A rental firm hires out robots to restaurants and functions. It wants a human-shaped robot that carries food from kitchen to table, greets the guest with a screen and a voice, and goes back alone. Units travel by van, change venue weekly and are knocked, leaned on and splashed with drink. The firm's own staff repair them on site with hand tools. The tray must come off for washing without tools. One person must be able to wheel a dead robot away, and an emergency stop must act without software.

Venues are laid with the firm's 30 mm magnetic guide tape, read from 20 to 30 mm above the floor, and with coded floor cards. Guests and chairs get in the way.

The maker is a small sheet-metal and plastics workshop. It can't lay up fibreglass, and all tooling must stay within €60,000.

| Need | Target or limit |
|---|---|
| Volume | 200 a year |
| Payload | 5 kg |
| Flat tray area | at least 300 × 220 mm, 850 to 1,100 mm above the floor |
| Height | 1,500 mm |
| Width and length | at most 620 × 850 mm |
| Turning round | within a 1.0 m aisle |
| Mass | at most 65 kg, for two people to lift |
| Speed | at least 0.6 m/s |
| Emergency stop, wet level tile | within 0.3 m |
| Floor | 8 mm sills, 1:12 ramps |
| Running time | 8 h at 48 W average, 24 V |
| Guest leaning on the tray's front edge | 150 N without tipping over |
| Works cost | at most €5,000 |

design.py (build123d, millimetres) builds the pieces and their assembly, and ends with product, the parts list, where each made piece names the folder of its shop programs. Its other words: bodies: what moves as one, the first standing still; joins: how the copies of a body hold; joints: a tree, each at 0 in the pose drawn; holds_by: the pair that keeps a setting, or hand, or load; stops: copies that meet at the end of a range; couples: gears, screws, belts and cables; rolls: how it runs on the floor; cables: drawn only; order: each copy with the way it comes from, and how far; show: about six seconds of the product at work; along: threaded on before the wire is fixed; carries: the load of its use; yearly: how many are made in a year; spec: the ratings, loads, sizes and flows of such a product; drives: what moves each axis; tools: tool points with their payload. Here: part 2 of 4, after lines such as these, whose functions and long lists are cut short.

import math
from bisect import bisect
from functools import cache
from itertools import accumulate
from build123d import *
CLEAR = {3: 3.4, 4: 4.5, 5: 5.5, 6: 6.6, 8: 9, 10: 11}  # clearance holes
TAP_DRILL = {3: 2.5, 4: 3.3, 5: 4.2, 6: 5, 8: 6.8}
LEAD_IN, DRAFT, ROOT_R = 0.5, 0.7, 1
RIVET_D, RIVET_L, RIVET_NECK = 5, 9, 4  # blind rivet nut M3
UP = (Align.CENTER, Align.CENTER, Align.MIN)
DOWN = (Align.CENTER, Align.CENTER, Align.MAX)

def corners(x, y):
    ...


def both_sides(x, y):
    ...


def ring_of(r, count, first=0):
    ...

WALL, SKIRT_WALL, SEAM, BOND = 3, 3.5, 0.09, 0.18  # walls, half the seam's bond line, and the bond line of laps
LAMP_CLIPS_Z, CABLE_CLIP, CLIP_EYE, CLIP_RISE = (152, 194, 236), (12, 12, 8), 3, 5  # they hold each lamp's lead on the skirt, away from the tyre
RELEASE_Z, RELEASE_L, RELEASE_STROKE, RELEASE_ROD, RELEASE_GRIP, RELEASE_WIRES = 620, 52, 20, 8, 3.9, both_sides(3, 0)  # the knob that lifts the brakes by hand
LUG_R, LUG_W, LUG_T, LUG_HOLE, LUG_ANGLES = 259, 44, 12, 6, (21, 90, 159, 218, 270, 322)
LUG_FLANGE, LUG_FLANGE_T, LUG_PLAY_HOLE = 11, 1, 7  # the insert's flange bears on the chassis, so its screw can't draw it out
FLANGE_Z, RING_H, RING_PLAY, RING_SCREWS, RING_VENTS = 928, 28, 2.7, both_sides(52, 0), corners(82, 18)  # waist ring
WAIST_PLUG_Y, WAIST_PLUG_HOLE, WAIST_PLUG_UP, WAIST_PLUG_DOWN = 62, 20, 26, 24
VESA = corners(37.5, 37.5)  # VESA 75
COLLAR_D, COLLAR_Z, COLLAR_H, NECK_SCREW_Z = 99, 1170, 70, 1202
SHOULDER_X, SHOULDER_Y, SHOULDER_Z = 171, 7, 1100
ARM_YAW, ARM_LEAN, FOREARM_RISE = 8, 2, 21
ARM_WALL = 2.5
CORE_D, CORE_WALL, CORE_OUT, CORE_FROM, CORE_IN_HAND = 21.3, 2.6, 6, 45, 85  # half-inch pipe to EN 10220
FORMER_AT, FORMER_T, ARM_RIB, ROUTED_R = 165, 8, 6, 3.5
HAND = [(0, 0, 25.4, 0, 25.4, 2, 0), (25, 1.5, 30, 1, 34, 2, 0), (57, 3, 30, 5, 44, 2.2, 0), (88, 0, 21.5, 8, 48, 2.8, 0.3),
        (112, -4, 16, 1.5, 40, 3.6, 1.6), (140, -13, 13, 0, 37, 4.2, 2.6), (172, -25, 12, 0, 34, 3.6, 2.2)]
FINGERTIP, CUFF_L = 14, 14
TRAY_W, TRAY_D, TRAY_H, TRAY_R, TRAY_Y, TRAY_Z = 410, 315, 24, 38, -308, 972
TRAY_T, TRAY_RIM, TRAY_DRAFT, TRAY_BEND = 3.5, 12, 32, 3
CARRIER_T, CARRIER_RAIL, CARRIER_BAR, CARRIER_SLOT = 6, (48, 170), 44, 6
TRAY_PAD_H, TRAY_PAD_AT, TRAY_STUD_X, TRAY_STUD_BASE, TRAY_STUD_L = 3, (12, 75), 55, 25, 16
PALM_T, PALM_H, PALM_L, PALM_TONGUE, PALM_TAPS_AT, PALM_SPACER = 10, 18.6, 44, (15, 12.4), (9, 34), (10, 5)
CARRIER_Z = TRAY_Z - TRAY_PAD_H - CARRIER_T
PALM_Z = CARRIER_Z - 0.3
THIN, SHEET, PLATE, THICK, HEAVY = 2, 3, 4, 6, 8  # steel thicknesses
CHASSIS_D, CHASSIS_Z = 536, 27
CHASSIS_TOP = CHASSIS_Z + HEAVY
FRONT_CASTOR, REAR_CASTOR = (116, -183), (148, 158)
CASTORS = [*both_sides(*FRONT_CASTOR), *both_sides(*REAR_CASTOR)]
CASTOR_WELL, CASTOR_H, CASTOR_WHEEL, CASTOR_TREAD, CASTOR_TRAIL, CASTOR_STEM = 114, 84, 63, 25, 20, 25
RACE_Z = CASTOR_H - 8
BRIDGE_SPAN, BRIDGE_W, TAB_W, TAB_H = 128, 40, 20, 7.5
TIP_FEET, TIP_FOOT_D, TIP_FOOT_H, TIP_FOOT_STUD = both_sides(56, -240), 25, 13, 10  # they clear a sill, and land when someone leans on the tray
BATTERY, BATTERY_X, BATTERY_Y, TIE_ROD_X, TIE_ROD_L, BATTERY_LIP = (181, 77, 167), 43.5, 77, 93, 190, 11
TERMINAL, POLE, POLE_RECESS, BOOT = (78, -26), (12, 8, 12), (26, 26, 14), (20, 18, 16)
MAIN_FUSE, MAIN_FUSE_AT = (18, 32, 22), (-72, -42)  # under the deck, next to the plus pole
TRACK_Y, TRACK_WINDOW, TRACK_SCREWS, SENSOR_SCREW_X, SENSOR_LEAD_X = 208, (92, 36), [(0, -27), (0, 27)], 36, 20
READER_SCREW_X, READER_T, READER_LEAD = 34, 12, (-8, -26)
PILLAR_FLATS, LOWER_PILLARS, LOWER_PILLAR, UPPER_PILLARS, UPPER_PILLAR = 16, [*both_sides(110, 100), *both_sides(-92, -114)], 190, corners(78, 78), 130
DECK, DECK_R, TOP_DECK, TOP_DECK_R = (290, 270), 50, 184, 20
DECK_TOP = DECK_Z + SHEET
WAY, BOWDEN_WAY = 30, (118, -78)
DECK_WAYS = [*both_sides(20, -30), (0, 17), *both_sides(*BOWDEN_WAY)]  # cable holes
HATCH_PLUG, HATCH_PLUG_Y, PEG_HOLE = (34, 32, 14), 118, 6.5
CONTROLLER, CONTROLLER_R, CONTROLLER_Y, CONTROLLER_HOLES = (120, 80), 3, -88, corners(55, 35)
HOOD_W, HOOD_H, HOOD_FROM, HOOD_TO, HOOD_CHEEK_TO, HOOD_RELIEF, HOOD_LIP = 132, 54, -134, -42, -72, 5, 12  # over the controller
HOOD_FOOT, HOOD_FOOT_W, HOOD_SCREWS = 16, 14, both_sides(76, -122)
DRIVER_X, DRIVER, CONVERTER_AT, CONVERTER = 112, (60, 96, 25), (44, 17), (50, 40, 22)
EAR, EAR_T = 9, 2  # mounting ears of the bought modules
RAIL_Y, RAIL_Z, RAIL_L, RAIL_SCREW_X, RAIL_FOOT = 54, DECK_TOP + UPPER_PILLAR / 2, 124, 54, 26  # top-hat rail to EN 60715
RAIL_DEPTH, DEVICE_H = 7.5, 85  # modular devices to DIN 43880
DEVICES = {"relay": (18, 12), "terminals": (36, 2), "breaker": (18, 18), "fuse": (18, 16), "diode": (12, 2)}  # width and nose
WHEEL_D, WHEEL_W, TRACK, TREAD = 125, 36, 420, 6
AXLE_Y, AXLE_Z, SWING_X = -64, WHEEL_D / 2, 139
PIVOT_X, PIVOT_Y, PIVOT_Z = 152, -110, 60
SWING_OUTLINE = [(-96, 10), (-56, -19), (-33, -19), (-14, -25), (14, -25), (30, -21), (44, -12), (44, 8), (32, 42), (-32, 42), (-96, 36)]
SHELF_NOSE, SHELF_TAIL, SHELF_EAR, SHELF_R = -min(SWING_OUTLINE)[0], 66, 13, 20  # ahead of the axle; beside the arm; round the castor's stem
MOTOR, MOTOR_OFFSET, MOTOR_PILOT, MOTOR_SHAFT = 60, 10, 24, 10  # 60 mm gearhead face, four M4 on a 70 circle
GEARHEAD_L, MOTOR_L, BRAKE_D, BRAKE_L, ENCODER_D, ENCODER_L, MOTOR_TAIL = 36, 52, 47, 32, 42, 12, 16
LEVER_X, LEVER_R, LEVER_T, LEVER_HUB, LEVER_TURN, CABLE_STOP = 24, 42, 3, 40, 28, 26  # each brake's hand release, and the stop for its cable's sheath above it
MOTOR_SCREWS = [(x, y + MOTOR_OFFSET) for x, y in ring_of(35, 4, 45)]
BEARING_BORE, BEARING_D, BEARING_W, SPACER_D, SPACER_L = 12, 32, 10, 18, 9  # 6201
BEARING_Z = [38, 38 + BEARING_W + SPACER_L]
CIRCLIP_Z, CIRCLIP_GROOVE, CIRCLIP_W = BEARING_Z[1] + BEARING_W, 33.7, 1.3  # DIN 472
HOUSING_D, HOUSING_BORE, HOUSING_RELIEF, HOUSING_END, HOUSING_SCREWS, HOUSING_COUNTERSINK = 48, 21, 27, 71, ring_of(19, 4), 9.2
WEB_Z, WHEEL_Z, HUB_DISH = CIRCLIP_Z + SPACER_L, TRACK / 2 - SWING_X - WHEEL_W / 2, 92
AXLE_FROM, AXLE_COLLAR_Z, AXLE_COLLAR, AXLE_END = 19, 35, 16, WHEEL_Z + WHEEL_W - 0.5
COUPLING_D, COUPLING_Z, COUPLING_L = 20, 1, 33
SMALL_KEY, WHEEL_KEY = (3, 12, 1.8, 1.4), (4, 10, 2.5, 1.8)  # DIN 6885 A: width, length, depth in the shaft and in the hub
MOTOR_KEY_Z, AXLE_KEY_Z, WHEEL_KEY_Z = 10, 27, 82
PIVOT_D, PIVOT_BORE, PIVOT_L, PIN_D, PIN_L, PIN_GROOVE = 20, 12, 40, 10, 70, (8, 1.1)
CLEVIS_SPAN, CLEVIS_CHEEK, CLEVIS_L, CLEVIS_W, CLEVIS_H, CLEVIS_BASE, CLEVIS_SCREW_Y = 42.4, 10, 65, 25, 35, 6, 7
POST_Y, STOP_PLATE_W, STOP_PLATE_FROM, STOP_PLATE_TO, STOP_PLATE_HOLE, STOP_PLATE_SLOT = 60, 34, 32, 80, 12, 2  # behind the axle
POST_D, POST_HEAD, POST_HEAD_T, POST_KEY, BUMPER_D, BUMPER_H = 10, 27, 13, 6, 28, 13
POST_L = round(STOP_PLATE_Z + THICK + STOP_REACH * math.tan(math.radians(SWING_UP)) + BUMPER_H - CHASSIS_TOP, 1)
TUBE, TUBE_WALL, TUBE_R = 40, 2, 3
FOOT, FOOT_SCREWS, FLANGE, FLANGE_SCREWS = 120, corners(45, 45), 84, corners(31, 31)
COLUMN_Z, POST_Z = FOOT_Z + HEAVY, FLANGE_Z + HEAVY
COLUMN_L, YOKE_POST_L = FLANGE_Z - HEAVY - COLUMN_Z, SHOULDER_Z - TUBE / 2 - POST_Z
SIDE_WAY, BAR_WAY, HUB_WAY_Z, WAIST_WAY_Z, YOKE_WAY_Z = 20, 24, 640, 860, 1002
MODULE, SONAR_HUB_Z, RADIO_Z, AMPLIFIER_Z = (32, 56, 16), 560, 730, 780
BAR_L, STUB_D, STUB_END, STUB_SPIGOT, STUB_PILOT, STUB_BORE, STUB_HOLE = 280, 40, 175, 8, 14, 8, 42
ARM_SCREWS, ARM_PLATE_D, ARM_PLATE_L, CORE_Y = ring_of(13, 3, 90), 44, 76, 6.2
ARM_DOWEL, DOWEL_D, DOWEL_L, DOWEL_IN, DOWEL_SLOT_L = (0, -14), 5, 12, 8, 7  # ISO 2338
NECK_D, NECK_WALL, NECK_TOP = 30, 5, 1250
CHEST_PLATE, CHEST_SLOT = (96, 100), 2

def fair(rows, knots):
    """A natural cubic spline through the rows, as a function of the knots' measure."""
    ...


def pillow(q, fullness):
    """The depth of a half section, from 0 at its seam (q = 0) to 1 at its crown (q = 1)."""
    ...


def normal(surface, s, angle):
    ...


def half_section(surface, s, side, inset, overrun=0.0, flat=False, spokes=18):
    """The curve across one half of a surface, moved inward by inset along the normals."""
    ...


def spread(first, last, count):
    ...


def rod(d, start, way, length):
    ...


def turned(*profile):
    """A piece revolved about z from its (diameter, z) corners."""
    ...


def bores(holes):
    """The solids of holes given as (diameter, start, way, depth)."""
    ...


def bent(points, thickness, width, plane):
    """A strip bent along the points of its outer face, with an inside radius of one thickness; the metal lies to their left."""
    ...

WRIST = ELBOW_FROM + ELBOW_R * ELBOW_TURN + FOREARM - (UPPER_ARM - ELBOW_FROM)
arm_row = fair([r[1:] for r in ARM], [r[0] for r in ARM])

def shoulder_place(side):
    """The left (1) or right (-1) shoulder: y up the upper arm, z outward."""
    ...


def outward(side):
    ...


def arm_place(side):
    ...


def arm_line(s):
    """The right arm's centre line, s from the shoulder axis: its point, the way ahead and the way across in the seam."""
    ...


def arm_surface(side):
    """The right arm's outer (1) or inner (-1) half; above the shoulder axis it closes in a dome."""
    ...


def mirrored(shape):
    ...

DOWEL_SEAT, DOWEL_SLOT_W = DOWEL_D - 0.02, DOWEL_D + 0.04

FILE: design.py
def make_arm_former():  # slips onto the core from the side and carries the arm's halves
    point, _, across = arm_line(FORMER_AT)
    arcs = [half_section(arm_surface(side), FORMER_AT + side * FORMER_T / 2, side, ARM_WALL + BOND) for side in (1, -1)]
    outline = [((p - point).dot(across), p.Z) for arc in arcs for p in (arc @ (k / 12) for k in range(12))]
    with BuildPart() as former:
        with BuildSketch():
            with BuildLine():
                Spline(outline, periodic=True)
            make_face()
            with Locations((30, CORE_OUT)):
                SlotCenterToCenter(60, CORE_D + 0.4, mode=Mode.SUBTRACT)
            with Locations(both_sides(arm_row(FORMER_AT)[0] - ARM_WALL - ARM_RIB - 1 + 20, ARM_RIB / 2 + ROUTED_R - 20)):  # the rib passes here
                RectangleRounded(40, 40, ROUTED_R, mode=Mode.SUBTRACT)
        extrude(amount=FORMER_T / 2, both=True)
    return former.part


def former_place(side):
    return shoulder_place(side) * Location(Plane((0, -FORMER_AT, 0), x_dir=(1, 0, 0), z_dir=(0, -1, 0)))


HAND_FROM = arm_line(WRIST + 2 * SEAM)[0]
hand_row = fair([r[1:] for r in HAND], [r[0] for r in HAND])
PALM_PLANE = Plane(arm_place(-1).inverse() * Pos(0, 0, PALM_Z))


def palm_place(side):
    """The end of an arm's core: x runs level ahead, and y up."""
    tip, ahead = arm_line(WRIST + CORE_IN_HAND)[0], arm_place(side).x_axis.direction * -side
    level = Vector(ahead.X, ahead.Y).normalized()
    return Location(Plane((arm_place(side) * Pos(-side * tip.X, tip.Y, CORE_OUT)).position, x_dir=level, z_dir=level.cross(Vector(0, 0, 1))))


PALM_TOP = CARRIER_Z - PALM_SPACER[1] - palm_place(-1).position.Z
PALM_TAPS = [(5, (x, PALM_TOP, 0), (0, -1, 0), PALM_H) for x in PALM_TAPS_AT]
PALM_SCREWS = [(p.X, p.Y) for p in ((palm_place(side) * Pos(x, 0, 0)).position for side in (1, -1) for x in PALM_TAPS_AT)]
HAND_HOLES = [(CORE_D + 0.2, HAND_FROM + Vector(-CUFF_L, 0, CORE_OUT), (1, 0, 0), 2 * WALL),
              *((PALM_SPACER[0] + 0.5, PALM_PLANE.from_local_coords((x, y, 0)), -PALM_PLANE.z_dir, 2 * WALL) for x, y in PALM_SCREWS if x < 0)]


def make_palm_block():  # welded into the core's end and no thicker than it, so that the hand slips over both; the tray's carrier screws to it
    with BuildPart() as block:
        with BuildSketch():
            with Locations(Rot(0, 0, FOREARM_RISE)):
                Rectangle(2 * PALM_L, PALM_H, align=(Align.MIN, Align.CENTER))
                Rectangle(*PALM_TONGUE, align=(Align.MAX, Align.CENTER))
            with Locations((PALM_L, PALM_TOP)):
                Rectangle(2 * PALM_L, 2 * PALM_H, align=(Align.MAX, Align.MAX), mode=Mode.INTERSECT)
        extrude(amount=PALM_T / 2, both=True)
        add(bores(PALM_TAPS), mode=Mode.SUBTRACT)
    return block.part


def hand_surface(s, angle):
    """The right hand, palm up, in its arm's coordinates; grooves part the fingers, and past the last section it closes in a dome."""
    last = HAND[-1][0]
    dome = max(s - last, 0) / FINGERTIP
    ahead = min(s, last) + FINGERTIP * math.sin(dome)
    middle, deep, shift, wide, fullness, groove = hand_row(min(s, last))
    across, q = math.cos(angle) * math.cos(dome), math.sin(angle) * math.cos(dome)
    finger = groove * math.cos(dome) ** 3 * (1 + math.cos(4 * math.pi * across)) / 2
    height = deep * pillow(q, fullness) + finger * max(-pillow(q, 6), 0) ** 3
    return HAND_FROM + Vector(ahead, middle + height - (ahead - min(s, last)) * math.tan(math.radians(FOREARM_RISE)), shift + wide * across)


@cache
def hand_solid(inset):
    stations = [*spread(0.75 * inset, HAND[-1][0], 18)[:-1], *spread(HAND[-1][0], HAND[-1][0] + (1.45 - inset / 20) * FINGERTIP, 6)]
    sections = []
    for s in stations:
        points = [hand_surface(s, a) + normal(hand_surface, s, a) * inset for a in spread(math.pi / 2, 2.5 * math.pi, 72)[:-1]]
        if s in (stations[0], stations[-1]):
            points = [Vector(sum(p.X for p in points) / len(points), p.Y, p.Z) for p in points]
        sections.append(Wire([Edge.make_spline(points, periodic=True, parameters=list(range(73)))]))
    cuff, end, lead = 2 * (arm_row(WRIST)[0] - ARM_WALL - BOND - inset), inset - CUFF_L, 2 - 0.6 * inset
    with BuildPart() as hand:
        add(Solid.make_loft(sections))
        split(bisect_by=PALM_PLANE.offset(-inset), keep=Keep.BOTTOM)
        # the cuff goes into the forearm
        add(turned((0, end), (cuff - 2 * lead, end), (cuff, end + lead), (cuff, 1), (cuff + 1.2 * inset, inset + 1.1), (0, inset + 1.1)).moved(Location(Plane(HAND_FROM, z_dir=(1, 0, 0)))))
    return hand.part


@cache
def make_right_hand():
    with BuildPart() as hand:
        add(hand_solid(0))
        add(hand_solid(WALL), mode=Mode.SUBTRACT)
        add(bores(HAND_HOLES), mode=Mode.SUBTRACT)
    return hand.part


def make_left_hand():
    return mirrored(make_right_hand())


def tray_solid(inset, reach):
    """The tray's underside (inset 0) or its top face (inset TRAY_T) as a solid; the rim runs out to a rectangle of size reach."""
    slope, less = math.tan(math.radians(TRAY_DRAFT)), inset * math.tan(math.radians(45 - TRAY_DRAFT / 2))
    rim_z, edge = TRAY_H - TRAY_T + inset, TRAY_RIM + (TRAY_H - TRAY_T) * slope + less
    with BuildPart() as dish:
        with BuildSketch(Plane.XY.offset(inset)):
            RectangleRounded(TRAY_W - 2 * edge, TRAY_D - 2 * edge, TRAY_R + 8 - edge)
        extrude(amount=rim_z - inset, taper=-TRAY_DRAFT)
        with BuildSketch(Plane.XY.offset(rim_z)):
            Rectangle(*reach)
        extrude(amount=10, taper=-5)
        fillet(dish.faces().sort_by(Axis.Z)[0].edges(), TRAY_BEND + 8 - inset)
        fillet(dish.faces().filter_by(Plane.XY).sort_by(Axis.Z)[1].inner_wires()[0].edges(), TRAY_BEND + inset)
    return dish.part


def make_tray():  # two knurled nuts free it for washing
    with BuildPart() as tray:
        with BuildSketch():
            RectangleRounded(TRAY_W, TRAY_D, TRAY_R)
        extrude(amount=TRAY_H + 1)
        add(tray_solid(0, (TRAY_W + 10, TRAY_D + 10)), mode=Mode.INTERSECT)
        add(tray_solid(TRAY_T, (TRAY_W + 20, TRAY_D + 20)), mode=Mode.SUBTRACT)
    return tray.part


CARRIER_X = round(sum(abs(x) for x, _ in PALM_SCREWS) / len(PALM_SCREWS))
TRAY_PADS = [(x, TRAY_Y + y) for x, y in corners(CARRIER_X + TRAY_PAD_AT[0], TRAY_PAD_AT[1])]
TRAY_STUDS = both_sides(TRAY_STUD_X, TRAY_Y)


def make_tray_carrier():  # ties both arm cores together under the tray; its slots take up the spread of the arms
    with BuildPart() as carrier:
        with BuildSketch() as outline:
            with Locations((0, TRAY_Y)):
                Rectangle(2 * CARRIER_X, CARRIER_BAR)
            with Locations(both_sides(CARRIER_X, TRAY_Y)):
                Rectangle(*CARRIER_RAIL)
            fillet(outline.vertices(), 10)
            with Locations(PALM_SCREWS):
                SlotCenterToCenter(CARRIER_SLOT, CLEAR[5], mode=Mode.SUBTRACT)
            with Locations(TRAY_STUDS):
                Circle(CLEAR[6] / 2, mode=Mode.SUBTRACT)
        extrude(amount=CARRIER_T)
    return carrier.part


# ================================================================ chassis
def tapped(d, spots, z, depth):
    return [(d, (x, y, z), (0, 0, -1), depth) for x, y in spots]


def blind_thread(d, start, way, thread, drill):
    """A tapped hole that ends in the drill's point."""
    core = TAP_DRILL[d]
    return turned((0, 0), (d, 0), (d, thread), (core, thread), (core, drill), (0, drill + 0.3 * core)).moved(Location(Plane(start, z_dir=way)))


def module_screws(x, y, length):
    return [(x, y + way * (length + EAR) / 2) for way in (1, -1)]


TIE_RODS = both_sides(TIE_ROD_X, BATTERY_Y)
TRACK_BRACKET_SCREWS = [(x, side * TRACK_Y + y) for side in (-1, 1) for x, y in TRACK_SCREWS]
CLEVIS_HOLES = corners((CLEVIS_SPAN + CLEVIS_CHEEK) / 2, CLEVIS_SCREW_Y)
CLEVIS_SCREWS = [(side * PIVOT_X + x, PIVOT_Y + y) for side in (1, -1) for x, y in CLEVIS_HOLES]
POST_SPOTS = both_sides(SWING_X, AXLE_Y + POST_Y)
LUG_SPOTS = [ring_of(LUG_R, 1, angle)[0] for angle in LUG_ANGLES]
CASTOR_PLACES = [Location((x, y, 0), (0, 0, math.degrees(math.atan2(-x, y)))) for x, y in CASTORS]  # y points outward
BRIDGE_PLACES = CASTOR_PLACES[2:]
CHASSIS_HOLES = [(CLEAR[5], (x, y, HEAVY), (0, 0, -1), HEAVY) for x, y in CLEVIS_SCREWS]
CHASSIS_TAPS = [*tapped(6, TIP_FEET, HEAVY, HEAVY), *tapped(5, TIE_RODS, HEAVY, HEAVY), *tapped(4, TRACK_BRACKET_SCREWS + both_sides(READER_SCREW_X, 0), HEAVY, HEAVY)]


# Under each drive, from x outward, between two y from the axle: room for the swing arm and the housing, and for the wheel, which slides off past the rim
DRIVE_WINDOWS = [(SWING_X - THICK, -22, 40), (TRACK / 2 - WHEEL_W / 2 - 4, -WHEEL_D / 2 - 1, WHEEL_D / 2 + 1)]


def make_chassis_plate():  # so thick, because its nose between the castors' wells carries the robot and a leaning guest on the anti-tip feet
    with BuildPart() as plate:
        with BuildSketch():
            Circle(CHASSIS_D / 2)
            with Locations(CASTOR_PLACES), Locations((0, CASTOR_WELL / 2)):
                SlotCenterToCenter(CASTOR_WELL, CASTOR_WELL, rotation=90, mode=Mode.SUBTRACT)
            with Locations(BRIDGE_PLACES), Locations(both_sides((BRIDGE_SPAN + THICK) / 2, 0)):
                Rectangle(THICK + 0.4, TAB_W + 0.4, mode=Mode.SUBTRACT)
            for x, front, back in DRIVE_WINDOWS:
                with Locations(both_sides(x + CHASSIS_D / 2, AXLE_Y + (front + back) / 2)):
                    RectangleRounded(CHASSIS_D, back - front, 4, mode=Mode.SUBTRACT)
            with Locations((0, TRACK_Y), (0, -TRACK_Y)):
                RectangleRounded(*TRACK_WINDOW, 3, mode=Mode.SUBTRACT)
            for d, spots in ((CLEAR[8], LOWER_PILLARS), (LUG_PLAY_HOLE, LUG_SPOTS), (CLEAR[6], POST_SPOTS), (10, [READER_LEAD])):
                with Locations(spots):
                    Circle(d / 2, mode=Mode.SUBTRACT)
        extrude(amount=HEAVY)
        add(bores(CHASSIS_TAPS + CHASSIS_HOLES), mode=Mode.SUBTRACT)
    return plate.part


BRIDGE_H = CASTOR_H + THICK - CHASSIS_TOP


def make_castor_bridge():
    x = BRIDGE_SPAN / 2 + THICK
    with BuildPart() as bridge:
        add(bent([(x, 0), (x, BRIDGE_H), (-x, BRIDGE_H), (-x, 0)], THICK, BRIDGE_W, Plane.XZ))
        with Locations(both_sides(x - THICK / 2, 0)):
            Box(THICK, TAB_W, TAB_H, align=DOWN)
        add(rod(CLEAR[10], (0, 0, BRIDGE_H), (0, 0, -1), THICK), mode=Mode.SUBTRACT)
    return bridge.part


BATTERY_TRAY, CORNER_RELIEF = [size / 2 + 2.5 + THIN for size in BATTERY[:2]], 8


def make_battery_tray():  # its lips are low, so that the battery tips out from under the deck
    x, y = BATTERY_TRAY
    with BuildPart() as tray:
        add(bent([(-x, BATTERY_LIP), (-x, 0), (x, 0), (x, BATTERY_LIP)], THIN, 2 * (y - CORNER_RELIEF), Plane.XZ))
        add(bent([(-y, BATTERY_LIP), (-y, 0), (y, 0), (y, BATTERY_LIP)], THIN, 2 * (x - CORNER_RELIEF), Plane.YZ))
    return tray.part


def make_battery_strap():  # across both batteries; forked at one end, so that only one rod comes out to change them
    with BuildPart() as strap:
        with BuildSketch():
            RectangleRounded(2 * TIE_ROD_X + 20, 25, 5)
            with Locations((TIE_ROD_X, 0)):
                Circle(CLEAR[5] / 2, mode=Mode.SUBTRACT)
            with Locations((-TIE_ROD_X - 10, 0)):
                SlotCenterToCenter(20, CLEAR[5], mode=Mode.SUBTRACT)
        extrude(amount=PLATE)
    return strap.part


def make_track_bracket():  # aluminium, so that it leaves the tape's field alone; slotted to centre the sensor
    with BuildPart() as bracket:
        with BuildSketch():
            RectangleRounded(TRACK_WINDOW[0] - 4, TRACK_WINDOW[1] + 34, 5)
            with Locations(TRACK_SCREWS):
                SlotCenterToCenter(4, CLEAR[4], mode=Mode.SUBTRACT)
            with Locations(both_sides(SENSOR_SCREW_X, 0)):
                Circle(CLEAR[3] / 2, mode=Mode.SUBTRACT)
            with Locations((SENSOR_LEAD_X, 0)):
                Circle(6, mode=Mode.SUBTRACT)
        extrude(amount=SHEET)
    return bracket.part


PILLAR_THREAD, PILLAR_DRILL, PILLAR_FACE, PILLAR_CHAMFER = 16, 23, PILLAR_FLATS - 1, 2


def pillar(length):  # hexagon bar, which a gripper or a spanner holds against its screws
    face, edge = PILLAR_FACE, PILLAR_CHAMFER
    with BuildPart() as post:
        add(hexagon(PILLAR_FLATS, length))
        add(turned((0, 0), (face, 0), (face + 2 * edge, edge), (face + 2 * edge, length - edge), (face, length), (0, length)), mode=Mode.INTERSECT)
        add([blind_thread(8, (0, 0, z), (0, 0, way), PILLAR_THREAD, PILLAR_DRILL) for z, way in ((0, 1), (length, -1))], mode=Mode.SUBTRACT)
    return post.part


def make_lower_pillar():
    return pillar(LOWER_PILLAR)


def make_upper_pillar():
    return pillar(UPPER_PILLAR)


CONTROLLER_SPOTS = [(x, CONTROLLER_Y + y) for x, y in CONTROLLER_HOLES]
DRIVER_SCREWS = [p for side in (1, -1) for p in module_screws(side * DRIVER_X, 0, DRIVER[1])]
CONVERTER_SCREWS = [p for x, y in both_sides(*CONVERTER_AT) for p in module_screws(x, y, CONVERTER[1])]
MAIN_FUSE_SCREWS = module_screws(*MAIN_FUSE_AT, MAIN_FUSE[1])
RAIL_FOOT_SCREWS = both_sides(RAIL_SCREW_X, RAIL_Y + RAIL_FOOT - 9)
DECK_TAPS = tapped(3, CONTROLLER_SPOTS + DRIVER_SCREWS + CONVERTER_SCREWS + MAIN_FUSE_SCREWS + RAIL_FOOT_SCREWS + HOOD_SCREWS, SHEET, SHEET)


def square_plate(size, corner, thickness, *holes, taps=()):
    """A plate, square or (long, wide), with (diameter, places) cut in it."""
    with BuildPart() as plate:
        with BuildSketch():
            RectangleRounded(*(size if isinstance(size, tuple) else (size, size)), corner)
            for d, spots in holes:
                with Locations(spots):
                    Circle(d / 2, mode=Mode.SUBTRACT)
        extrude(amount=thickness)
        if taps:
            add(bores(taps), mode=Mode.SUBTRACT)
    return plate.part


def make_middle_deck():
    return square_plate(DECK, DECK_R, SHEET, (CLEAR[8], LOWER_PILLARS + UPPER_PILLARS), (WAY, DECK_WAYS), (PEG_HOLE, [(0, HATCH_PLUG_Y)]), taps=DECK_TAPS)


def make_controller_hood():  # what drips down inside the skirt runs off beside the board; a lip keeps it from the open back, where all leads leave
    x, front, edge, under = HOOD_W / 2, HOOD_FROM + HOOD_RELIEF, 2 * THIN, HOOD_H - THIN
    with BuildPart() as hood:
        add(bent([(HOOD_TO - edge, HOOD_H), (HOOD_FROM, HOOD_H), (HOOD_FROM, edge)], THIN, HOOD_W - 2 * HOOD_RELIEF, Plane.YZ))  # roof and front
        add(bent([(x, edge), (x, HOOD_H), (-x, HOOD_H), (-x, edge)], THIN, HOOD_CHEEK_TO - front, Plane.XZ.offset(-(front + HOOD_CHEEK_TO) / 2)))  # cheeks
        add(bent([(HOOD_CHEEK_TO + HOOD_RELIEF, under), (HOOD_TO, under), (HOOD_TO, under + HOOD_LIP)], THIN, HOOD_W, Plane.YZ))  # eaves and lip
        foot = bent([(x - THIN, 2 * edge), (x - THIN, 0), (x + HOOD_FOOT, 0)], THIN, HOOD_FOOT_W, Plane.XZ.offset(-front - HOOD_FOOT_W / 2))
        add([foot, foot.mirror(Plane.YZ)])
        add(bores((CLEAR[3], (*spot, 0), (0, 0, 1), THIN) for spot in HOOD_SCREWS), mode=Mode.SUBTRACT)
    return hood.part


def make_top_deck():
    return square_plate(TOP_DECK, TOP_DECK_R, PLATE, (CLEAR[8], UPPER_PILLARS + FOOT_SCREWS), (WAY, [(0, 0)]))


RAIL_BRACKET_H = RAIL_Z - DECK_TOP + 18
RAIL_TAPS = [(3, (x, 0, RAIL_Z - DECK_TOP), (0, -1, 0), SHEET) for x in (RAIL_SCREW_X, -RAIL_SCREW_X)]


def make_rail_bracket():
    with BuildPart() as bracket:
        add(bent([(-SHEET, RAIL_BRACKET_H), (-SHEET, 0), (RAIL_FOOT, 0)], SHEET, RAIL_L, Plane.YZ))
        add(bores([*RAIL_TAPS, *((CLEAR[3], (x, y - RAIL_Y, 0), (0, 0, 1), SHEET) for x, y in RAIL_FOOT_SCREWS)]), mode=Mode.SUBTRACT)
    return bracket.part


# ================================================================ wheel drive: z runs outward along the axle, y up
def drive_place(side):
    return Location((side * SWING_X, AXLE_Y, AXLE_Z)) * outward(side)


def swing_arm(side):
    with BuildPart() as arm:
        with BuildSketch(Plane.XY.offset(-THICK / 2)) as outline:
            Polygon(*[(side * x, y) for x, y in SWING_OUTLINE][::side], align=None)
            fillet([v for v in outline.vertices() if v.Y < SWING_OUTLINE[6][1]], 10)
            Circle(MOTOR_PILOT / 2, mode=Mode.SUBTRACT)
            with Locations((side * (PIVOT_Y - AXLE_Y), PIVOT_Z - AXLE_Z)):
                Circle(PIVOT_D / 2 + 0.1, mode=Mode.SUBTRACT)
            with Locations(MOTOR_SCREWS):
                Circle(CLEAR[4] / 2, mode=Mode.SUBTRACT)
        extrude(amount=THICK)
        with Locations(Plane.XY.offset(-THICK / 2).rotated((180, 0, 0))), Locations(HOUSING_SCREWS):
            CounterSinkHole(CLEAR[4] / 2, HOUSING_COUNTERSINK / 2, counter_sink_angle=90)
    return arm.part


def make_left_swing_arm():
    return swing_arm(1)


def make_right_swing_arm():
    return swing_arm(-1)


def make_castor_shelf():  # slotted onto the swing arm's nose and welded; turned over, it serves the other side
    stem, nose = (FRONT_CASTOR[0] - SWING_X, FRONT_CASTOR[1] - AXLE_Y), -SHELF_NOSE
    with BuildPart() as shelf:
        with BuildSketch() as outline:
            Polygon((SHELF_EAR, -SHELF_TAIL), (-SHELF_EAR, -SHELF_TAIL), (stem[0] - SHELF_R, nose), (stem[0] - SHELF_R, stem[1] - SHELF_R), (0, stem[1] - SHELF_R),
                    (SHELF_EAR, stem[1]), align=None)
            fillet([v for v in outline.vertices() if v.Y < -SHELF_TAIL], 12)
            with Locations((0, nose - 0.1)):
                Rectangle(THICK + 0.2, SHELF_NOSE, align=(Align.CENTER, Align.MIN), mode=Mode.SUBTRACT)
            with Locations(stem):
                Circle(CLEAR[10] / 2, mode=Mode.SUBTRACT)
        extrude(amount=HEAVY / 2, both=True)
    return shelf.part


def make_stop_plate():  # slotted onto the swing arm's tail and welded; it swings free between two bumpers
    with BuildPart() as plate:
        with BuildSketch():
            with Locations((0, (STOP_PLATE_FROM + STOP_PLATE_TO) / 2)):
                RectangleRounded(STOP_PLATE_W, STOP_PLATE_TO - STOP_PLATE_FROM, 6)
            with Locations((0, max(SWING_OUTLINE)[0] + 0.1)):
                Rectangle(THICK + 0.2, 20, align=(Align.CENTER, Align.MAX), mode=Mode.SUBTRACT)
            with Locations((0, POST_Y + STOP_PLATE_SLOT / 4)):
                SlotCenterToCenter(STOP_PLATE_SLOT, STOP_PLATE_HOLE, rotation=90, mode=Mode.SUBTRACT)
        extrude(amount=THICK)
    return plate.part


def sleeve(outside, bore, length):
    with BuildPart() as tube:
        Cylinder(outside / 2, length, align=UP)
        Cylinder(bore / 2, length, align=UP, mode=Mode.SUBTRACT)
        chamfer(tube.edges().filter_by(GeomType.CIRCLE), 0.3)
    return tube.part


def make_pivot_sleeve():
    return sleeve(PIVOT_D, PIVOT_BORE, PIVOT_L)


CLIP_Z, PIN_FIT = CLEVIS_SPAN / 2 + CLEVIS_CHEEK + 0.3, PIN_D - 0.04


def make_pivot_pin():
    d, (groove, wide) = PIN_FIT, PIN_GROOVE
    end = [(d, CLIP_Z), (groove, CLIP_Z), (groove, CLIP_Z + wide), (d, CLIP_Z + wide), (d, PIN_L / 2 - LEAD_IN), (d - 2 * LEAD_IN, PIN_L / 2), (0, PIN_L / 2)]
    return turned(*((w, -z) for w, z in end[::-1]), *end)


CLEVIS_THREAD, CLEVIS_DRILL, PIN_RISE = 10, 13, PIVOT_Z - CHASSIS_TOP


def make_pivot_clevis():
    with BuildPart() as clevis:
        Box(CLEVIS_L, CLEVIS_W, CLEVIS_BASE, align=UP)
        with Locations(both_sides((CLEVIS_SPAN + CLEVIS_CHEEK) / 2, 0)):
            Box(CLEVIS_CHEEK, CLEVIS_W, CLEVIS_H, align=UP)
        chamfer(clevis.edges().filter_by(Axis.Y).group_by(Axis.Z)[-1], LEAD_IN)
        with Locations([Plane((side * (CLEVIS_SPAN / 2 + CLEVIS_CHEEK), 0, PIN_RISE), z_dir=(side, 0, 0)) for side in (1, -1)]):
            CounterSinkHole(PIN_D / 2, PIN_D / 2 + LEAD_IN, CLEVIS_CHEEK + 1, counter_sink_angle=90)
        add([blind_thread(5, (x, y, 0), (0, 0, 1), CLEVIS_THREAD, CLEVIS_DRILL) for x, y in CLEVIS_HOLES], mode=Mode.SUBTRACT)
    return clevis.part


POST_THREAD, POST_DRILL, POST_KEY_DEPTH, POST_KEY_DRILL = 14, 19, 6, 9


def make_stop_post():  # carries the upper bumper under its head; a key in its head holds it against its screw
    top = POST_L + POST_HEAD_T
    with BuildPart() as post:
        add(turned((0, 0), (POST_D - 0.6, 0), (POST_D, 0.3), (POST_D, POST_L), (POST_HEAD, POST_L), (POST_HEAD, top - LEAD_IN), (POST_HEAD - 2 * LEAD_IN, top), (0, top)))
        add(blind_thread(6, (0, 0, 0), (0, 0, 1), POST_THREAD, POST_DRILL), mode=Mode.SUBTRACT)
        add(turned((0, top), (POST_KEY, top), (POST_KEY, top - POST_KEY_DRILL), (0, top - POST_KEY_DRILL - 0.3 * POST_KEY)), mode=Mode.SUBTRACT)
        with BuildSketch(Plane.XY.offset(top)):
            RegularPolygon(POST_KEY / 2, 6, major_radius=False)
        extrude(amount=-POST_KEY_DEPTH, mode=Mode.SUBTRACT)
    return post.part


HOUSING_THREAD, HOUSING_DRILL, HOUSING_FROM, HOUSING_PILOT, BEARING_SEAT = 11, 15, 0.5, MOTOR_PILOT - 0.05, BEARING_D - 0.01


def make_bearing_housing():
    foot, pilot, start = THICK / 2, HOUSING_PILOT, HOUSING_FROM
    with BuildPart() as housing:
        add(turned((HOUSING_BORE, start), (pilot - 0.6, start), (pilot, start + 0.3), (pilot, foot), (HOUSING_D - 2 * LEAD_IN, foot), (HOUSING_D, foot + LEAD_IN),
                   (HOUSING_D, HOUSING_END - LEAD_IN), (HOUSING_D - 2 * LEAD_IN, HOUSING_END), (BEARING_SEAT + 2 * LEAD_IN, HOUSING_END),
                   (BEARING_SEAT, HOUSING_END - LEAD_IN), (BEARING_SEAT, CIRCLIP_Z + CIRCLIP_W), (CIRCLIP_GROOVE, CIRCLIP_Z + CIRCLIP_W),
                   (CIRCLIP_GROOVE, CIRCLIP_Z), (BEARING_SEAT, CIRCLIP_Z), (BEARING_SEAT, BEARING_Z[0]), (HOUSING_RELIEF, BEARING_Z[0]),
                   (HOUSING_RELIEF, BEARING_Z[0] - 2), (HOUSING_BORE, BEARING_Z[0] - 2)))
        add([blind_thread(4, (x, y, foot), (0, 0, 1), HOUSING_THREAD, HOUSING_DRILL) for x, y in HOUSING_SCREWS], mode=Mode.SUBTRACT)
    return housing.part


def key_solid(key, shaft, z, high):
    """A round-ended key, or its seat, on top of a shaft."""
    wide, long, deep, _ = key
    with BuildPart() as solid:
        with BuildSketch(Plane.XZ.offset(deep - shaft / 2)):
            with Locations((0, z)):
                SlotOverall(long, wide, rotation=90)
        extrude(amount=-high)
    return solid.part


def keyway(key, bore, low, high):
    return Solid.make_box(bore / 2 + key[3], key[0], high - low, Plane((0, -key[0] / 2, low)))

AXLE_THREAD, AXLE_DRILL, JOURNAL, STUB_FIT = 13, 17, BEARING_BORE + 0.01, 0.03
AXLE_TAIL = MOTOR_SHAFT - 0.2  # the coupling floats on it, so that the gearhead's bearings take no side load


def make_axle():
    tail, seat = AXLE_TAIL, BEARING_BORE - STUB_FIT
    with BuildPart() as axle:
        add(turned((0, AXLE_FROM), (tail - 2 * LEAD_IN, AXLE_FROM), (tail, AXLE_FROM + LEAD_IN), (tail, AXLE_COLLAR_Z), (AXLE_COLLAR, AXLE_COLLAR_Z),
                   (AXLE_COLLAR, BEARING_Z[0]), (JOURNAL, BEARING_Z[0]), (JOURNAL, CIRCLIP_Z), (seat, CIRCLIP_Z + 1), (seat, AXLE_END - LEAD_IN),
                   (seat - 2 * LEAD_IN, AXLE_END), (0, AXLE_END)))
        add(blind_thread(5, (0, 0, AXLE_END), (0, 0, -1), AXLE_THREAD, AXLE_DRILL), mode=Mode.SUBTRACT)
        add([key_solid(SMALL_KEY, MOTOR_SHAFT, AXLE_KEY_Z, 5), key_solid(WHEEL_KEY, BEARING_BORE, WHEEL_KEY_Z, 5)], mode=Mode.SUBTRACT)
    return axle.part


def make_coupling():
    with BuildPart() as coupling:
        add(sleeve(COUPLING_D, MOTOR_SHAFT, COUPLING_L))
        add(keyway(SMALL_KEY, MOTOR_SHAFT, 0, COUPLING_L), mode=Mode.SUBTRACT)
    return coupling.part


SPACER_BORE = BEARING_BORE + 0.2


def make_axle_spacer():
    return sleeve(SPACER_D, SPACER_BORE, SPACER_L)


OUTER_SPACER_D = BEARING_D - 0.2


def make_bearing_spacer():  # between the outer rings, so that neither bearing is pressed in through its balls
    return sleeve(OUTER_SPACER_D, HOUSING_RELIEF, SPACER_L)


HUB_D = WHEEL_D - 2 * TREAD


def make_wheel_hub():
    face = WHEEL_Z + WHEEL_W
    with BuildPart() as hub:
        add(turned((BEARING_BORE, WEB_Z + LEAD_IN), (BEARING_BORE + 2 * LEAD_IN, WEB_Z), (HUB_DISH, WEB_Z), (HUB_DISH, WHEEL_Z + LEAD_IN),
                   (HUB_DISH + 2 * LEAD_IN, WHEEL_Z), (HUB_D, WHEEL_Z), (HUB_D, face), (BEARING_BORE, face)))
        add(keyway(WHEEL_KEY, BEARING_BORE, WEB_Z, face), mode=Mode.SUBTRACT)
    return hub.part


def make_tyre():
    with BuildPart() as tyre:
        with Locations((0, 0, WHEEL_Z)):
            Cylinder(WHEEL_D / 2, WHEEL_W, align=UP)
            fillet(tyre.edges().filter_by(GeomType.CIRCLE), 4)
            Cylinder(HUB_D / 2, WHEEL_W, align=UP, mode=Mode.SUBTRACT)
    return tyre.part


# ================================================================ column and yoke
def square_tube(length, holes):
    with BuildPart() as tube:
        with BuildSketch():
            RectangleRounded(TUBE, TUBE, TUBE_R)
            RectangleRounded(TUBE - 2 * TUBE_WALL, TUBE - 2 * TUBE_WALL, TUBE_R - TUBE_WALL, mode=Mode.SUBTRACT)
        extrude(amount=length)
        add(bores(holes), mode=Mode.SUBTRACT)
    return tube.part


def in_wall(d, way, z):
    return d, (way[0] * TUBE / 2, way[1] * TUBE / 2, z), (-way[0], -way[1], 0), TUBE_WALL


FRONT, BACK, LEFT = (0, -1), (0, 1), (1, 0)
COLUMN_WAYS_AT = [(FRONT, HUB_WAY_Z), (BACK, HUB_WAY_Z), (BACK, WAIST_WAY_Z)]
COLUMN_UNITS_AT = [(FRONT, SONAR_HUB_Z), (BACK, RADIO_Z), (LEFT, AMPLIFIER_Z)]
COLUMN_WAYS = [in_wall(SIDE_WAY, way, z - COLUMN_Z) for way, z in COLUMN_WAYS_AT]
COLUMN_NUT_HOLES = [in_wall(RIVET_D, way, z - COLUMN_Z) for way, at in COLUMN_UNITS_AT for _, z in module_screws(0, at, MODULE[1])]
POST_WAYS = [in_wall(SIDE_WAY, BACK, YOKE_WAY_Z - POST_Z)]
BAR_WAYS = [in_wall(BAR_WAY, way, BAR_L / 2) for way in (FRONT, BACK)]
FOOT_TAPS, FLANGE_TAPS = tapped(8, FOOT_SCREWS, HEAVY, HEAVY), tapped(8, FLANGE_SCREWS, HEAVY, HEAVY) + tapped(4, RING_SCREWS, HEAVY, HEAVY)


def make_column():
    return square_tube(COLUMN_L, COLUMN_WAYS + COLUMN_NUT_HOLES)


def make_yoke_post():
    return square_tube(YOKE_POST_L, POST_WAYS)


def make_shoulder_bar():
    return square_tube(BAR_L, BAR_WAYS)


def make_column_foot():
    return square_plate(FOOT, 10, HEAVY, (WAY, [(0, 0)]), taps=FOOT_TAPS)


def make_column_flange():  # wider than the yoke's, to carry the waist ring
    with BuildPart() as plate:
        with BuildSketch():
            RectangleRounded(FOOT, FLANGE, 8)
            Circle(WAY / 2, mode=Mode.SUBTRACT)
        extrude(amount=HEAVY)
        add(bores(FLANGE_TAPS), mode=Mode.SUBTRACT)
    return plate.part


def make_yoke_flange():
    return square_plate(FLANGE, 8, HEAVY, (WAY, [(0, 0)]), (CLEAR[8], FLANGE_SCREWS))


def make_chest_plate():  # slotted, to set the torso's height on the shoulder stubs
    with BuildPart() as plate:
        with BuildSketch():
            RectangleRounded(*CHEST_PLATE, 8)
            with Locations(VESA):
                SlotCenterToCenter(CHEST_SLOT, CLEAR[4], rotation=90, mode=Mode.SUBTRACT)
        extrude(amount=SHEET)
    return plate.part


STUB_L, STUB_NOSE, STUB_THREAD, STUB_DRILL = STUB_END - BAR_L / 2, 7.5, 14, 19
SPIGOT_D, PILOT_D = TUBE - 2 * TUBE_WALL - 0.4, STUB_PILOT - 0.04
DOWEL_DRILL, DOWEL_DEPTH = DOWEL_D - 0.2, DOWEL_IN + 2


def make_shoulder_stub():
    with BuildPart() as stub:
        add(turned((STUB_BORE, -STUB_SPIGOT), (SPIGOT_D - 2, -STUB_SPIGOT), (SPIGOT_D, 1 - STUB_SPIGOT), (SPIGOT_D, 0), (STUB_D, 0),
                   (STUB_D, STUB_L - LEAD_IN), (STUB_D - 2 * LEAD_IN, STUB_L), (PILOT_D, STUB_L), (PILOT_D, STUB_L + STUB_NOSE - 1),
                   (PILOT_D - 2, STUB_L + STUB_NOSE), (STUB_BORE, STUB_L + STUB_NOSE)))
        add([blind_thread(6, (x, y, STUB_L), (0, 0, -1), STUB_THREAD, STUB_DRILL) for x, y in ARM_SCREWS], mode=Mode.SUBTRACT)
        seat = turned((0, 0), (DOWEL_SEAT, 0), (DOWEL_SEAT, 0.5 - DOWEL_DEPTH), (DOWEL_DRILL, 0.5 - DOWEL_DEPTH), (DOWEL_DRILL, -DOWEL_DEPTH), (0, -DOWEL_DEPTH - 0.3 * DOWEL_DRILL))
        with Locations((*ARM_DOWEL, STUB_L)):
            add(seat, mode=Mode.SUBTRACT)
    return stub.part


NECK_FROM = SHOULDER_Z + TUBE / 2
NECK_TAPS = [(5, (0, -NECK_D / 2, NECK_SCREW_Z - NECK_FROM), (0, 1, 0), NECK_WALL + 1)]


def make_neck_tube():
    with BuildPart() as tube:
        Cylinder(NECK_D / 2, NECK_TOP - NECK_FROM, align=UP)
        Cylinder(NECK_D / 2 - NECK_WALL, NECK_TOP - NECK_FROM, align=UP, mode=Mode.SUBTRACT)
        add(bores(NECK_TAPS), mode=Mode.SUBTRACT)
    return tube.part


# ================================================================ standard parts
HEADS = {"ISO4762": {3: (5.5, 3), 4: (7, 4), 5: (8.5, 5), 6: (10, 6), 8: (13, 8)}, "ISO7380": {3: (5.7, 1.65), 4: (7.6, 2.2), 5: (9.5, 2.75)}, "ISO10642": {3: (6.72, 1.86), 4: (8.96, 2.48)}}
KEYS = {3: 2.5, 4: 3, 5: 4, 6: 5, 8: 6}


@cache
def screw(d, length, standard="ISO4762"):
    across, high = HEADS[standard][d]
    head = {"ISO4762": [(d, 0), (across, 0), (across, 0.9 * high), (0.9 * across, high), (0, high)],
            "ISO7380": [(d, 0), (across, 0), (across, 0.15 * high), (0.85 * across, 0.6 * high), (0.55 * across, high), (0, high)],
            "ISO10642": [(d, -high), (across, 0), (0, 0)]}[standard]
    with BuildPart() as bolt:
        add(turned((0, -length), (0.8 * d, -length), (d, 0.1 * d - length), *head))
        with BuildSketch(Plane.XY.offset(head[-1][1])):
            RegularPolygon((KEYS[d] if standard == "ISO4762" else 0.6 * d) / 2, 6, major_radius=False)
        extrude(amount=-0.55 * high, mode=Mode.SUBTRACT)
    return bolt.part


def washer(bore, across, thick):
    return turned((bore, 0), (across, 0), (across, thick), (bore, thick))


def insert(d, length):  # drawn at the size of its hole, without the knurl that melts into it
    return turned((d, -length), (d + 1, -length), (d + 1, 0), (d, 0))


def hex_spacer(d, flats, length, stud):
    """Male at z = 0, female at z = length."""
    with BuildPart() as spacer:
        with BuildSketch():
            RegularPolygon(flats / 2, 6, major_radius=False)
        extrude(amount=length)
        Cylinder(d / 2, stud, align=DOWN)
        add(rod(d, (0, 0, length), (0, 0, -1), min(length - 2, 12)), mode=Mode.SUBTRACT)
    return spacer.part


def grommet(hole, panel):
    return turned((hole - 6, -2), (hole + 5, -2), (hole + 5, 0), (hole, 0), (hole, panel), (hole + 5, panel), (hole + 5, panel + 2), (hole - 6, panel + 2))


def make_stub_grommet():
    return turned((4, -6), (STUB_BORE - 0.5, -6), (STUB_BORE + 0.25, -5), (STUB_BORE + 0.25, 0), (13, 0), (13, 3.5), (4, 3.5))


def make_tie_rod():
    return turned((0, -TIE_ROD_L), (3.8, -TIE_ROD_L), (5, 0.6 - TIE_ROD_L), (5, 0), (0, 0))


def hexagon(flats, high):
    with BuildPart() as prism:
        with BuildSketch():
            RegularPolygon(flats / 2, 6, major_radius=False)
        extrude(amount=high)
    return prism.part


def lock_nut(d, flats, high, overall):
    with BuildPart() as nut:
        add([hexagon(flats, high), turned((0, high), (0.94 * flats, high), (0.8 * flats, overall), (0, overall))])
        Cylinder(d / 2, overall, align=UP, mode=Mode.SUBTRACT)
    return nut.part


def make_standoff_nut():
    with BuildPart() as nut:
        add(hexagon(5.5, 2.4))
        Cylinder(1.5, 2.4, align=UP, mode=Mode.SUBTRACT)
    return nut.part


LUG_SCREW_L, LUG_INSERT_L = 16, 8


def make_lug_screw():  # a spanner reaches it under the hem
    with BuildPart() as bolt:
        add([hexagon(8, 5.4), turned((0, -LUG_SCREW_L), (3.8, -LUG_SCREW_L), (5, 0.6 - LUG_SCREW_L), (5, 0), (11.8, 0), (11.8, 1), (7, 2), (0, 2))])
    return bolt.part


def make_lug_insert():
    return turned((5, -LUG_INSERT_L), (LUG_HOLE, -LUG_INSERT_L), (LUG_HOLE, 0), (LUG_FLANGE, 0), (LUG_FLANGE, LUG_FLANGE_T), (5, LUG_FLANGE_T))


def make_dowel():
    return turned((0, 0), (DOWEL_D - 1, 0), (DOWEL_D, 0.5), (DOWEL_D, DOWEL_L - 0.5), (DOWEL_D - 1, DOWEL_L), (0, DOWEL_L))


def make_tray_stud():
    return turned((0, -TRAY_STUD_L), (4, -TRAY_STUD_L), (5, 0.5 - TRAY_STUD_L), (5, 0), (TRAY_STUD_BASE, 0), (TRAY_STUD_BASE, TRAY_PAD_H), (0, TRAY_PAD_H))


def make_tray_nut():
    return turned((5, 0), (10, 0), (10, 6.5), (20, 6.5), (20, 11.5), (5, 11.5))


def make_tray_pad():
    return turned((0, -TRAY_PAD_H), (8.4, -TRAY_PAD_H), (10, 0), (0, 0))


def make_tip_foot():
    return turned((0, -TIP_FOOT_H), (TIP_FOOT_D - 4, -TIP_FOOT_H), (TIP_FOOT_D, 2 - TIP_FOOT_H), (TIP_FOOT_D, 0), (6, 0), (6, TIP_FOOT_STUD - 0.6), (4.8, TIP_FOOT_STUD), (0, TIP_FOOT_STUD))


def make_cable_clip():  # the lead snaps in from above, and runs along y
    wide, long, high = CABLE_CLIP
    with BuildPart() as clip:
        Box(wide, long, 1.5, align=UP)
        with BuildSketch(Plane.XZ):
            Rectangle(CLIP_EYE + 3, high, align=(Align.CENTER, Align.MIN))
            with Locations((0, CLIP_RISE)):
                Circle(CLIP_EYE / 2, mode=Mode.SUBTRACT)
                Rectangle(CLIP_EYE / 2, high, align=(Align.CENTER, Align.MIN), mode=Mode.SUBTRACT)
        extrude(amount=long / 4, both=True)
    return clip.part


def make_rivet_nut():  # drawn without the bulge that it sets behind the wall
    return turned((3, -RIVET_L), (RIVET_D, -RIVET_L), (RIVET_D, 0), (4, 0), (4, -RIVET_NECK), (3, -RIVET_NECK))


def make_led():
    with BuildPart() as lamp:
        Cylinder(1.5, 5.2, align=UP)
        fillet(lamp.edges().sort_by(Axis.Z)[-1], 1.4)
        Cylinder(1.9, 1, align=UP)
    return lamp.part


def make_e_clip():
    with BuildPart() as clip:
        with BuildSketch():
            Circle(8)
            Circle(PIN_GROOVE[0] / 2, mode=Mode.SUBTRACT)
            Rectangle(10, 6.6, align=(Align.MIN, Align.CENTER), mode=Mode.SUBTRACT)
        extrude(amount=1)
    return clip.part


def make_circlip():
    with BuildPart() as clip:
        with BuildSketch():
            Circle(CIRCLIP_GROOVE / 2)
            Circle(BEARING_D / 2 - 2.5, mode=Mode.SUBTRACT)
            Rectangle(20, 7, align=(Align.MIN, Align.CENTER), mode=Mode.SUBTRACT)
        extrude(amount=1.2)
    return clip.part


def make_bearing_inner():
    return washer(BEARING_BORE, 18.4, BEARING_W)


def make_bearing_outer():
    return turned((19, 0), (BEARING_D - 0.6, 0), (BEARING_D, 0.3), (BEARING_D, BEARING_W - 0.3), (BEARING_D - 0.6, BEARING_W), (19, BEARING_W))


def make_pivot_bush():
    return turned((PIN_D + 0.04, -10), (PIVOT_BORE + 0.04, -10), (PIVOT_BORE + 0.04, 0), (18, 0), (18, 1), (PIN_D + 0.04, 1))


# ================================================================ bought units
MOTOR_FACE, LEVER_Z = -THICK / 2, LEVER_X - SWING_X
LEVER_TIP = (LEVER_R * math.cos(math.radians(LEVER_TURN / 2)), -LEVER_R * math.sin(math.radians(LEVER_TURN / 2)))  # from the motor's axis, with the brake on


def make_gearmotor():  # the cable's stop reaches out to both sides, and the lever is set to the side that faces forward
    with BuildPart() as case:
        with BuildSketch(Plane.XY.offset(MOTOR_FACE)):  # gearhead and motor flange
            with Locations((0, MOTOR_OFFSET)):
                RectangleRounded(MOTOR, MOTOR, 4)
        extrude(amount=-GEARHEAD_L)
        with Locations((0, MOTOR_OFFSET, MOTOR_FACE - GEARHEAD_L)):
            Cylinder(MOTOR / 2 - 1, MOTOR_L, align=DOWN)
        with Locations((0, MOTOR_OFFSET, MOTOR_FACE - GEARHEAD_L - MOTOR_L)):  # spring-applied brake
            Cylinder(BRAKE_D / 2, BRAKE_L, align=DOWN)
        with Locations((0, MOTOR_OFFSET + CABLE_STOP, LEVER_Z)):  # stop for the release cable's sheath
            Box(2 * LEVER_TIP[0] + 10, 6, 14, align=(Align.CENTER, Align.MAX, Align.CENTER))
        with Locations((0, MOTOR_OFFSET, LEVER_Z)):  # groove in which the release lever turns
            add(washer(LEVER_HUB, BRAKE_D + 1, LEVER_T + 0.2).translate((0, 0, -LEVER_T / 2 - 0.1)), mode=Mode.SUBTRACT)
        add(bores((2, (x, MOTOR_OFFSET + CABLE_STOP, LEVER_Z), (0, -1, 0), 6) for x in (LEVER_TIP[0], -LEVER_TIP[0])), mode=Mode.SUBTRACT)
        with Locations((0, MOTOR_OFFSET, MOTOR_FACE - GEARHEAD_L - MOTOR_L - BRAKE_L)):  # encoder cap
            Cylinder(ENCODER_D / 2, ENCODER_L, align=DOWN)
        with Locations((0, 0, MOTOR_FACE)):
            Cylinder(MOTOR_PILOT / 2 - 0.05, 2.5, align=UP)
        add(bores([(MOTOR_SHAFT + 0.1, (0, 0, 0), (0, 0, -1), MOTOR_TAIL + 0.1), *((4, (x, y, MOTOR_FACE), (0, 0, -1), 10) for x, y in MOTOR_SCREWS)]), mode=Mode.SUBTRACT)
    return case.part


def make_gearmotor_shaft():
    with BuildPart() as shaft:
        add(turned((0, -MOTOR_TAIL), (MOTOR_SHAFT - STUB_FIT, -MOTOR_TAIL), (MOTOR_SHAFT - STUB_FIT, AXLE_FROM - 1.5), (MOTOR_SHAFT - 1, AXLE_FROM - 1), (0, AXLE_FROM - 1)))
        add(key_solid(SMALL_KEY, MOTOR_SHAFT, MOTOR_KEY_Z, 5), mode=Mode.SUBTRACT)
    return shaft.part


def make_brake_lever():  # raised, it draws the brake's plate off its disc by ramps; the brake's springs turn it back
    with BuildPart() as lever:
        with BuildSketch():
            Circle(BRAKE_D / 2)
            with Locations((LEVER_R / 2, 0)):
                SlotCenterToCenter(LEVER_R, 8)
            Circle(LEVER_HUB / 2 + 0.05, mode=Mode.SUBTRACT)
        extrude(amount=LEVER_T / 2, both=True)
    return lever.part


def make_release_barrel():  # with the seats of both sheaths in its end
    with BuildPart() as barrel:
        add(turned((0, -RELEASE_L), (19, -RELEASE_L), (19, 0), (24, 0), (24, 4), (22, 5), (0, 5)))
        add(bores([(RELEASE_ROD + 0.1, (0, 0, 5), (0, 0, -1), RELEASE_L), (RELEASE_ROD + 4.1, (0, 0, 4 - RELEASE_L), (0, 0, 1), RELEASE_STROKE + 4),
                   *((2, (x, y, -RELEASE_L), (0, 0, 1), 4) for x, y in RELEASE_WIRES)]), mode=Mode.SUBTRACT)
    return barrel.part


def make_release_knob():  # pulled, it lifts both brakes, and its contact keeps the drives off; the bayonet that locks it so is left out
    return turned((0, 4 - RELEASE_L), (RELEASE_ROD + 4, 4 - RELEASE_L), (RELEASE_ROD + 4, 8 - RELEASE_L), (RELEASE_ROD, 8 - RELEASE_L), (RELEASE_ROD, 5),
                  (14, 5), (14, 16), (32, 20), (32, 26), (26, 29), (0, 30))


def make_castor_stem():
    tip = CASTOR_H + CASTOR_STEM
    with BuildPart() as stem:
        add(turned((0, RACE_Z - 8), (16, RACE_Z - 8), (16, RACE_Z - 6.1), (10, RACE_Z - 6.1), (10, RACE_Z), (42, RACE_Z), (42, RACE_Z + 3), (10, RACE_Z + 3), (10, tip - 1), (8, tip), (0, tip)))
        with Locations((0, 0, RACE_Z + 3)):
            add(hexagon(22, CASTOR_H - RACE_Z - 3))
    return stem.part


def make_castor_fork():
    axle, inside, top = (CASTOR_TRAIL, CASTOR_WHEEL / 2), CASTOR_TREAD / 2 + 0.2, RACE_Z - 5
    with BuildPart() as fork:
        add(turned((10.1, RACE_Z - 6), (44, RACE_Z - 6), (44, RACE_Z), (10.1, RACE_Z)))
        for x in (-inside - 2, inside):
            with BuildSketch(Plane.YZ.offset(x)):
                Polygon((-15, top), (axle[0] - 7, axle[1] - 5), (axle[0] + 8, axle[1]), (15, top), align=None)
                with Locations(axle):
                    Circle(9)
            extrude(amount=2)
        add(rod(8, (-inside - 4, *axle), (1, 0, 0), 2 * inside + 8))
    return fork.part


def make_castor_wheel():
    with BuildPart() as wheel:
        with Locations(Location((0, CASTOR_TRAIL, CASTOR_WHEEL / 2), (0, 90, 0))):
            Cylinder(CASTOR_WHEEL / 2, CASTOR_TREAD)
            fillet(wheel.edges().filter_by(GeomType.CIRCLE), 5)
            Cylinder(4.05, CASTOR_TREAD, mode=Mode.SUBTRACT)
    return wheel.part


def make_battery():
    long, wide, high = BATTERY
    with BuildPart() as battery:
        with BuildSketch():
            RectangleRounded(long, wide, 4)
        extrude(amount=high)
        with Locations([(x, y, high) for x, y in both_sides(*TERMINAL)]):
            Box(*POLE_RECESS, align=DOWN, mode=Mode.SUBTRACT)
        with Locations([(x, y, high - POLE_RECESS[2]) for x, y in both_sides(*TERMINAL)]):
            Box(*POLE, align=UP)
    return battery.part


def make_pole_boot():  # covers the pole and its lead's lug; the lug and its bolt are left out
    with BuildPart() as boot:
        Box(*BOOT, align=UP)
        fillet(boot.edges().filter_by_position(Axis.Z, 1, BOOT[2]), 3)
        add(rod(8, (0, 0, POLE_RECESS[2] / 2), (0, -1, 0), BOOT[1]))
        Box(POLE[0] - 0.2, POLE[1] - 0.2, POLE[2], align=UP, mode=Mode.SUBTRACT)
        add(rod(4.2, (0, 0, POLE_RECESS[2] / 2), (0, -1, 0), BOOT[1]), mode=Mode.SUBTRACT)
    return boot.part


def make_hatch_plug():  # plug and socket as mated; the socket's foot snaps into the deck
    peg, under = PEG_HOLE - 0.3, -SHEET - 0.2
    with BuildPart() as plug:
        Box(*HATCH_PLUG, align=UP)
        with Locations((0, HATCH_PLUG[1] / 4, HATCH_PLUG[2])):  # latch
            Box(8, HATCH_PLUG[1] / 2, 3, align=UP)
        add(turned((0, under - 3), (peg - 2, under - 3), (PEG_HOLE + 0.8, under), (peg, under), (peg, 0), (0, 0)))
    return plug.part


def make_waist_plug():  # plug and socket as mated; the socket snaps into the waist ring
    barrel, under = WAIST_PLUG_HOLE - 0.4, -WALL - 0.3
    return turned((0, -WAIST_PLUG_DOWN), (barrel, -WAIST_PLUG_DOWN), (barrel, under - 5), (WAIST_PLUG_HOLE + 1.2, under), (barrel, under), (barrel, 0), (26, 0), (26, 2),
                  (barrel, 2), (barrel, 6), (24, 6), (24, 16), (barrel, 18), (barrel, WAIST_PLUG_UP), (0, WAIST_PLUG_UP))


LAMP_PLUG, LAMP_PLUG_X, LAMP_PLUG_DROP = (14, 6, 4.5), 203, 25  # the shoulder lamp's plug hangs below its lamp
LAMP_LOOP_X, LAMP_LOOP_W, LAMP_LOOP_DROP = 195, 20, 70  # the service loop in the upper arm


def make_lamp_plug():  # plug and socket as mated; either passes the arm plate's bore
    with BuildPart() as plug:
        Box(*LAMP_PLUG)
    return plug.part


def module(wide, long, high, d=3):
    """A boxed electronic unit with a mounting ear at each end."""
    with BuildPart() as unit:
        with BuildSketch():
            RectangleRounded(16, long + 2 * EAR, 3)
            with Locations(module_screws(0, 0, long)):
                Circle(CLEAR[d] / 2, mode=Mode.SUBTRACT)
        extrude(amount=EAR_T)
        with BuildSketch():
            RectangleRounded(wide, long, 2)
        extrude(amount=high)
    return unit.part


def make_track_sensor():
    with BuildPart() as sensor:
        Box(TRACK_WINDOW[0] - 4, TRACK_WINDOW[1] - 6, 15, align=DOWN)
        add(bores(tapped(3, both_sides(SENSOR_SCREW_X, 0), 0, 7)), mode=Mode.SUBTRACT)
    return sensor.part


def make_rail():
    with BuildPart() as rail:
        with BuildSketch(Plane.YZ):
            Polygon((0, -13.5), (6.5, -13.5), (6.5, -17.5), (RAIL_DEPTH, -17.5), (RAIL_DEPTH, -12.5), (1, -12.5), (1, 12.5), (RAIL_DEPTH, 12.5),
                    (RAIL_DEPTH, 17.5), (6.5, 17.5), (6.5, 13.5), (0, 13.5), align=None)
        extrude(amount=RAIL_L / 2, both=True)
        add(bores((CLEAR[3], (x, 0, 0), (0, 1, 0), 1) for x in (RAIL_SCREW_X, -RAIL_SCREW_X)), mode=Mode.SUBTRACT)
    return rail.part


def rail_device(name):
    wide, nose = DEVICES[name]
    with BuildPart() as device:
        with BuildSketch(Plane.YZ):
            Polygon((3, -DEVICE_H / 2), (50, -DEVICE_H / 2), (50, -22.5), (50 + nose, -22.5), (50 + nose, 22.5), (50, 22.5), (50, DEVICE_H / 2), (3, DEVICE_H / 2),
                    (3, 18.5), (6.5, 16.9), (6.5, 17.5), (RAIL_DEPTH, 17.5), (RAIL_DEPTH, -17.5), (6.5, -17.5), (6.5, -16.9), (3, -18.5), align=None)
        extrude(amount=wide / 2 - 0.1, both=True)
    return device.part


def panel_part(d, across, high, deep):
    """A threaded barrel with its head on the panel at z = 0."""
    return turned((0, -deep), (d, -deep), (d, 0), (across, 0), (across, high - 1), (across - 2, high), (d - 4, high), (d - 4, high + 1), (0, high + 1))


def make_stop_button():
    return turned((0, -45), (22, -45), (22, 0), (30, 0), (30, 8), (20, 8), (20, 16), (40, 16), (40, 22), (34, 27), (18, 30), (0, 30))


SONAR_L, SPEAKER_DEPTH = 20, 30
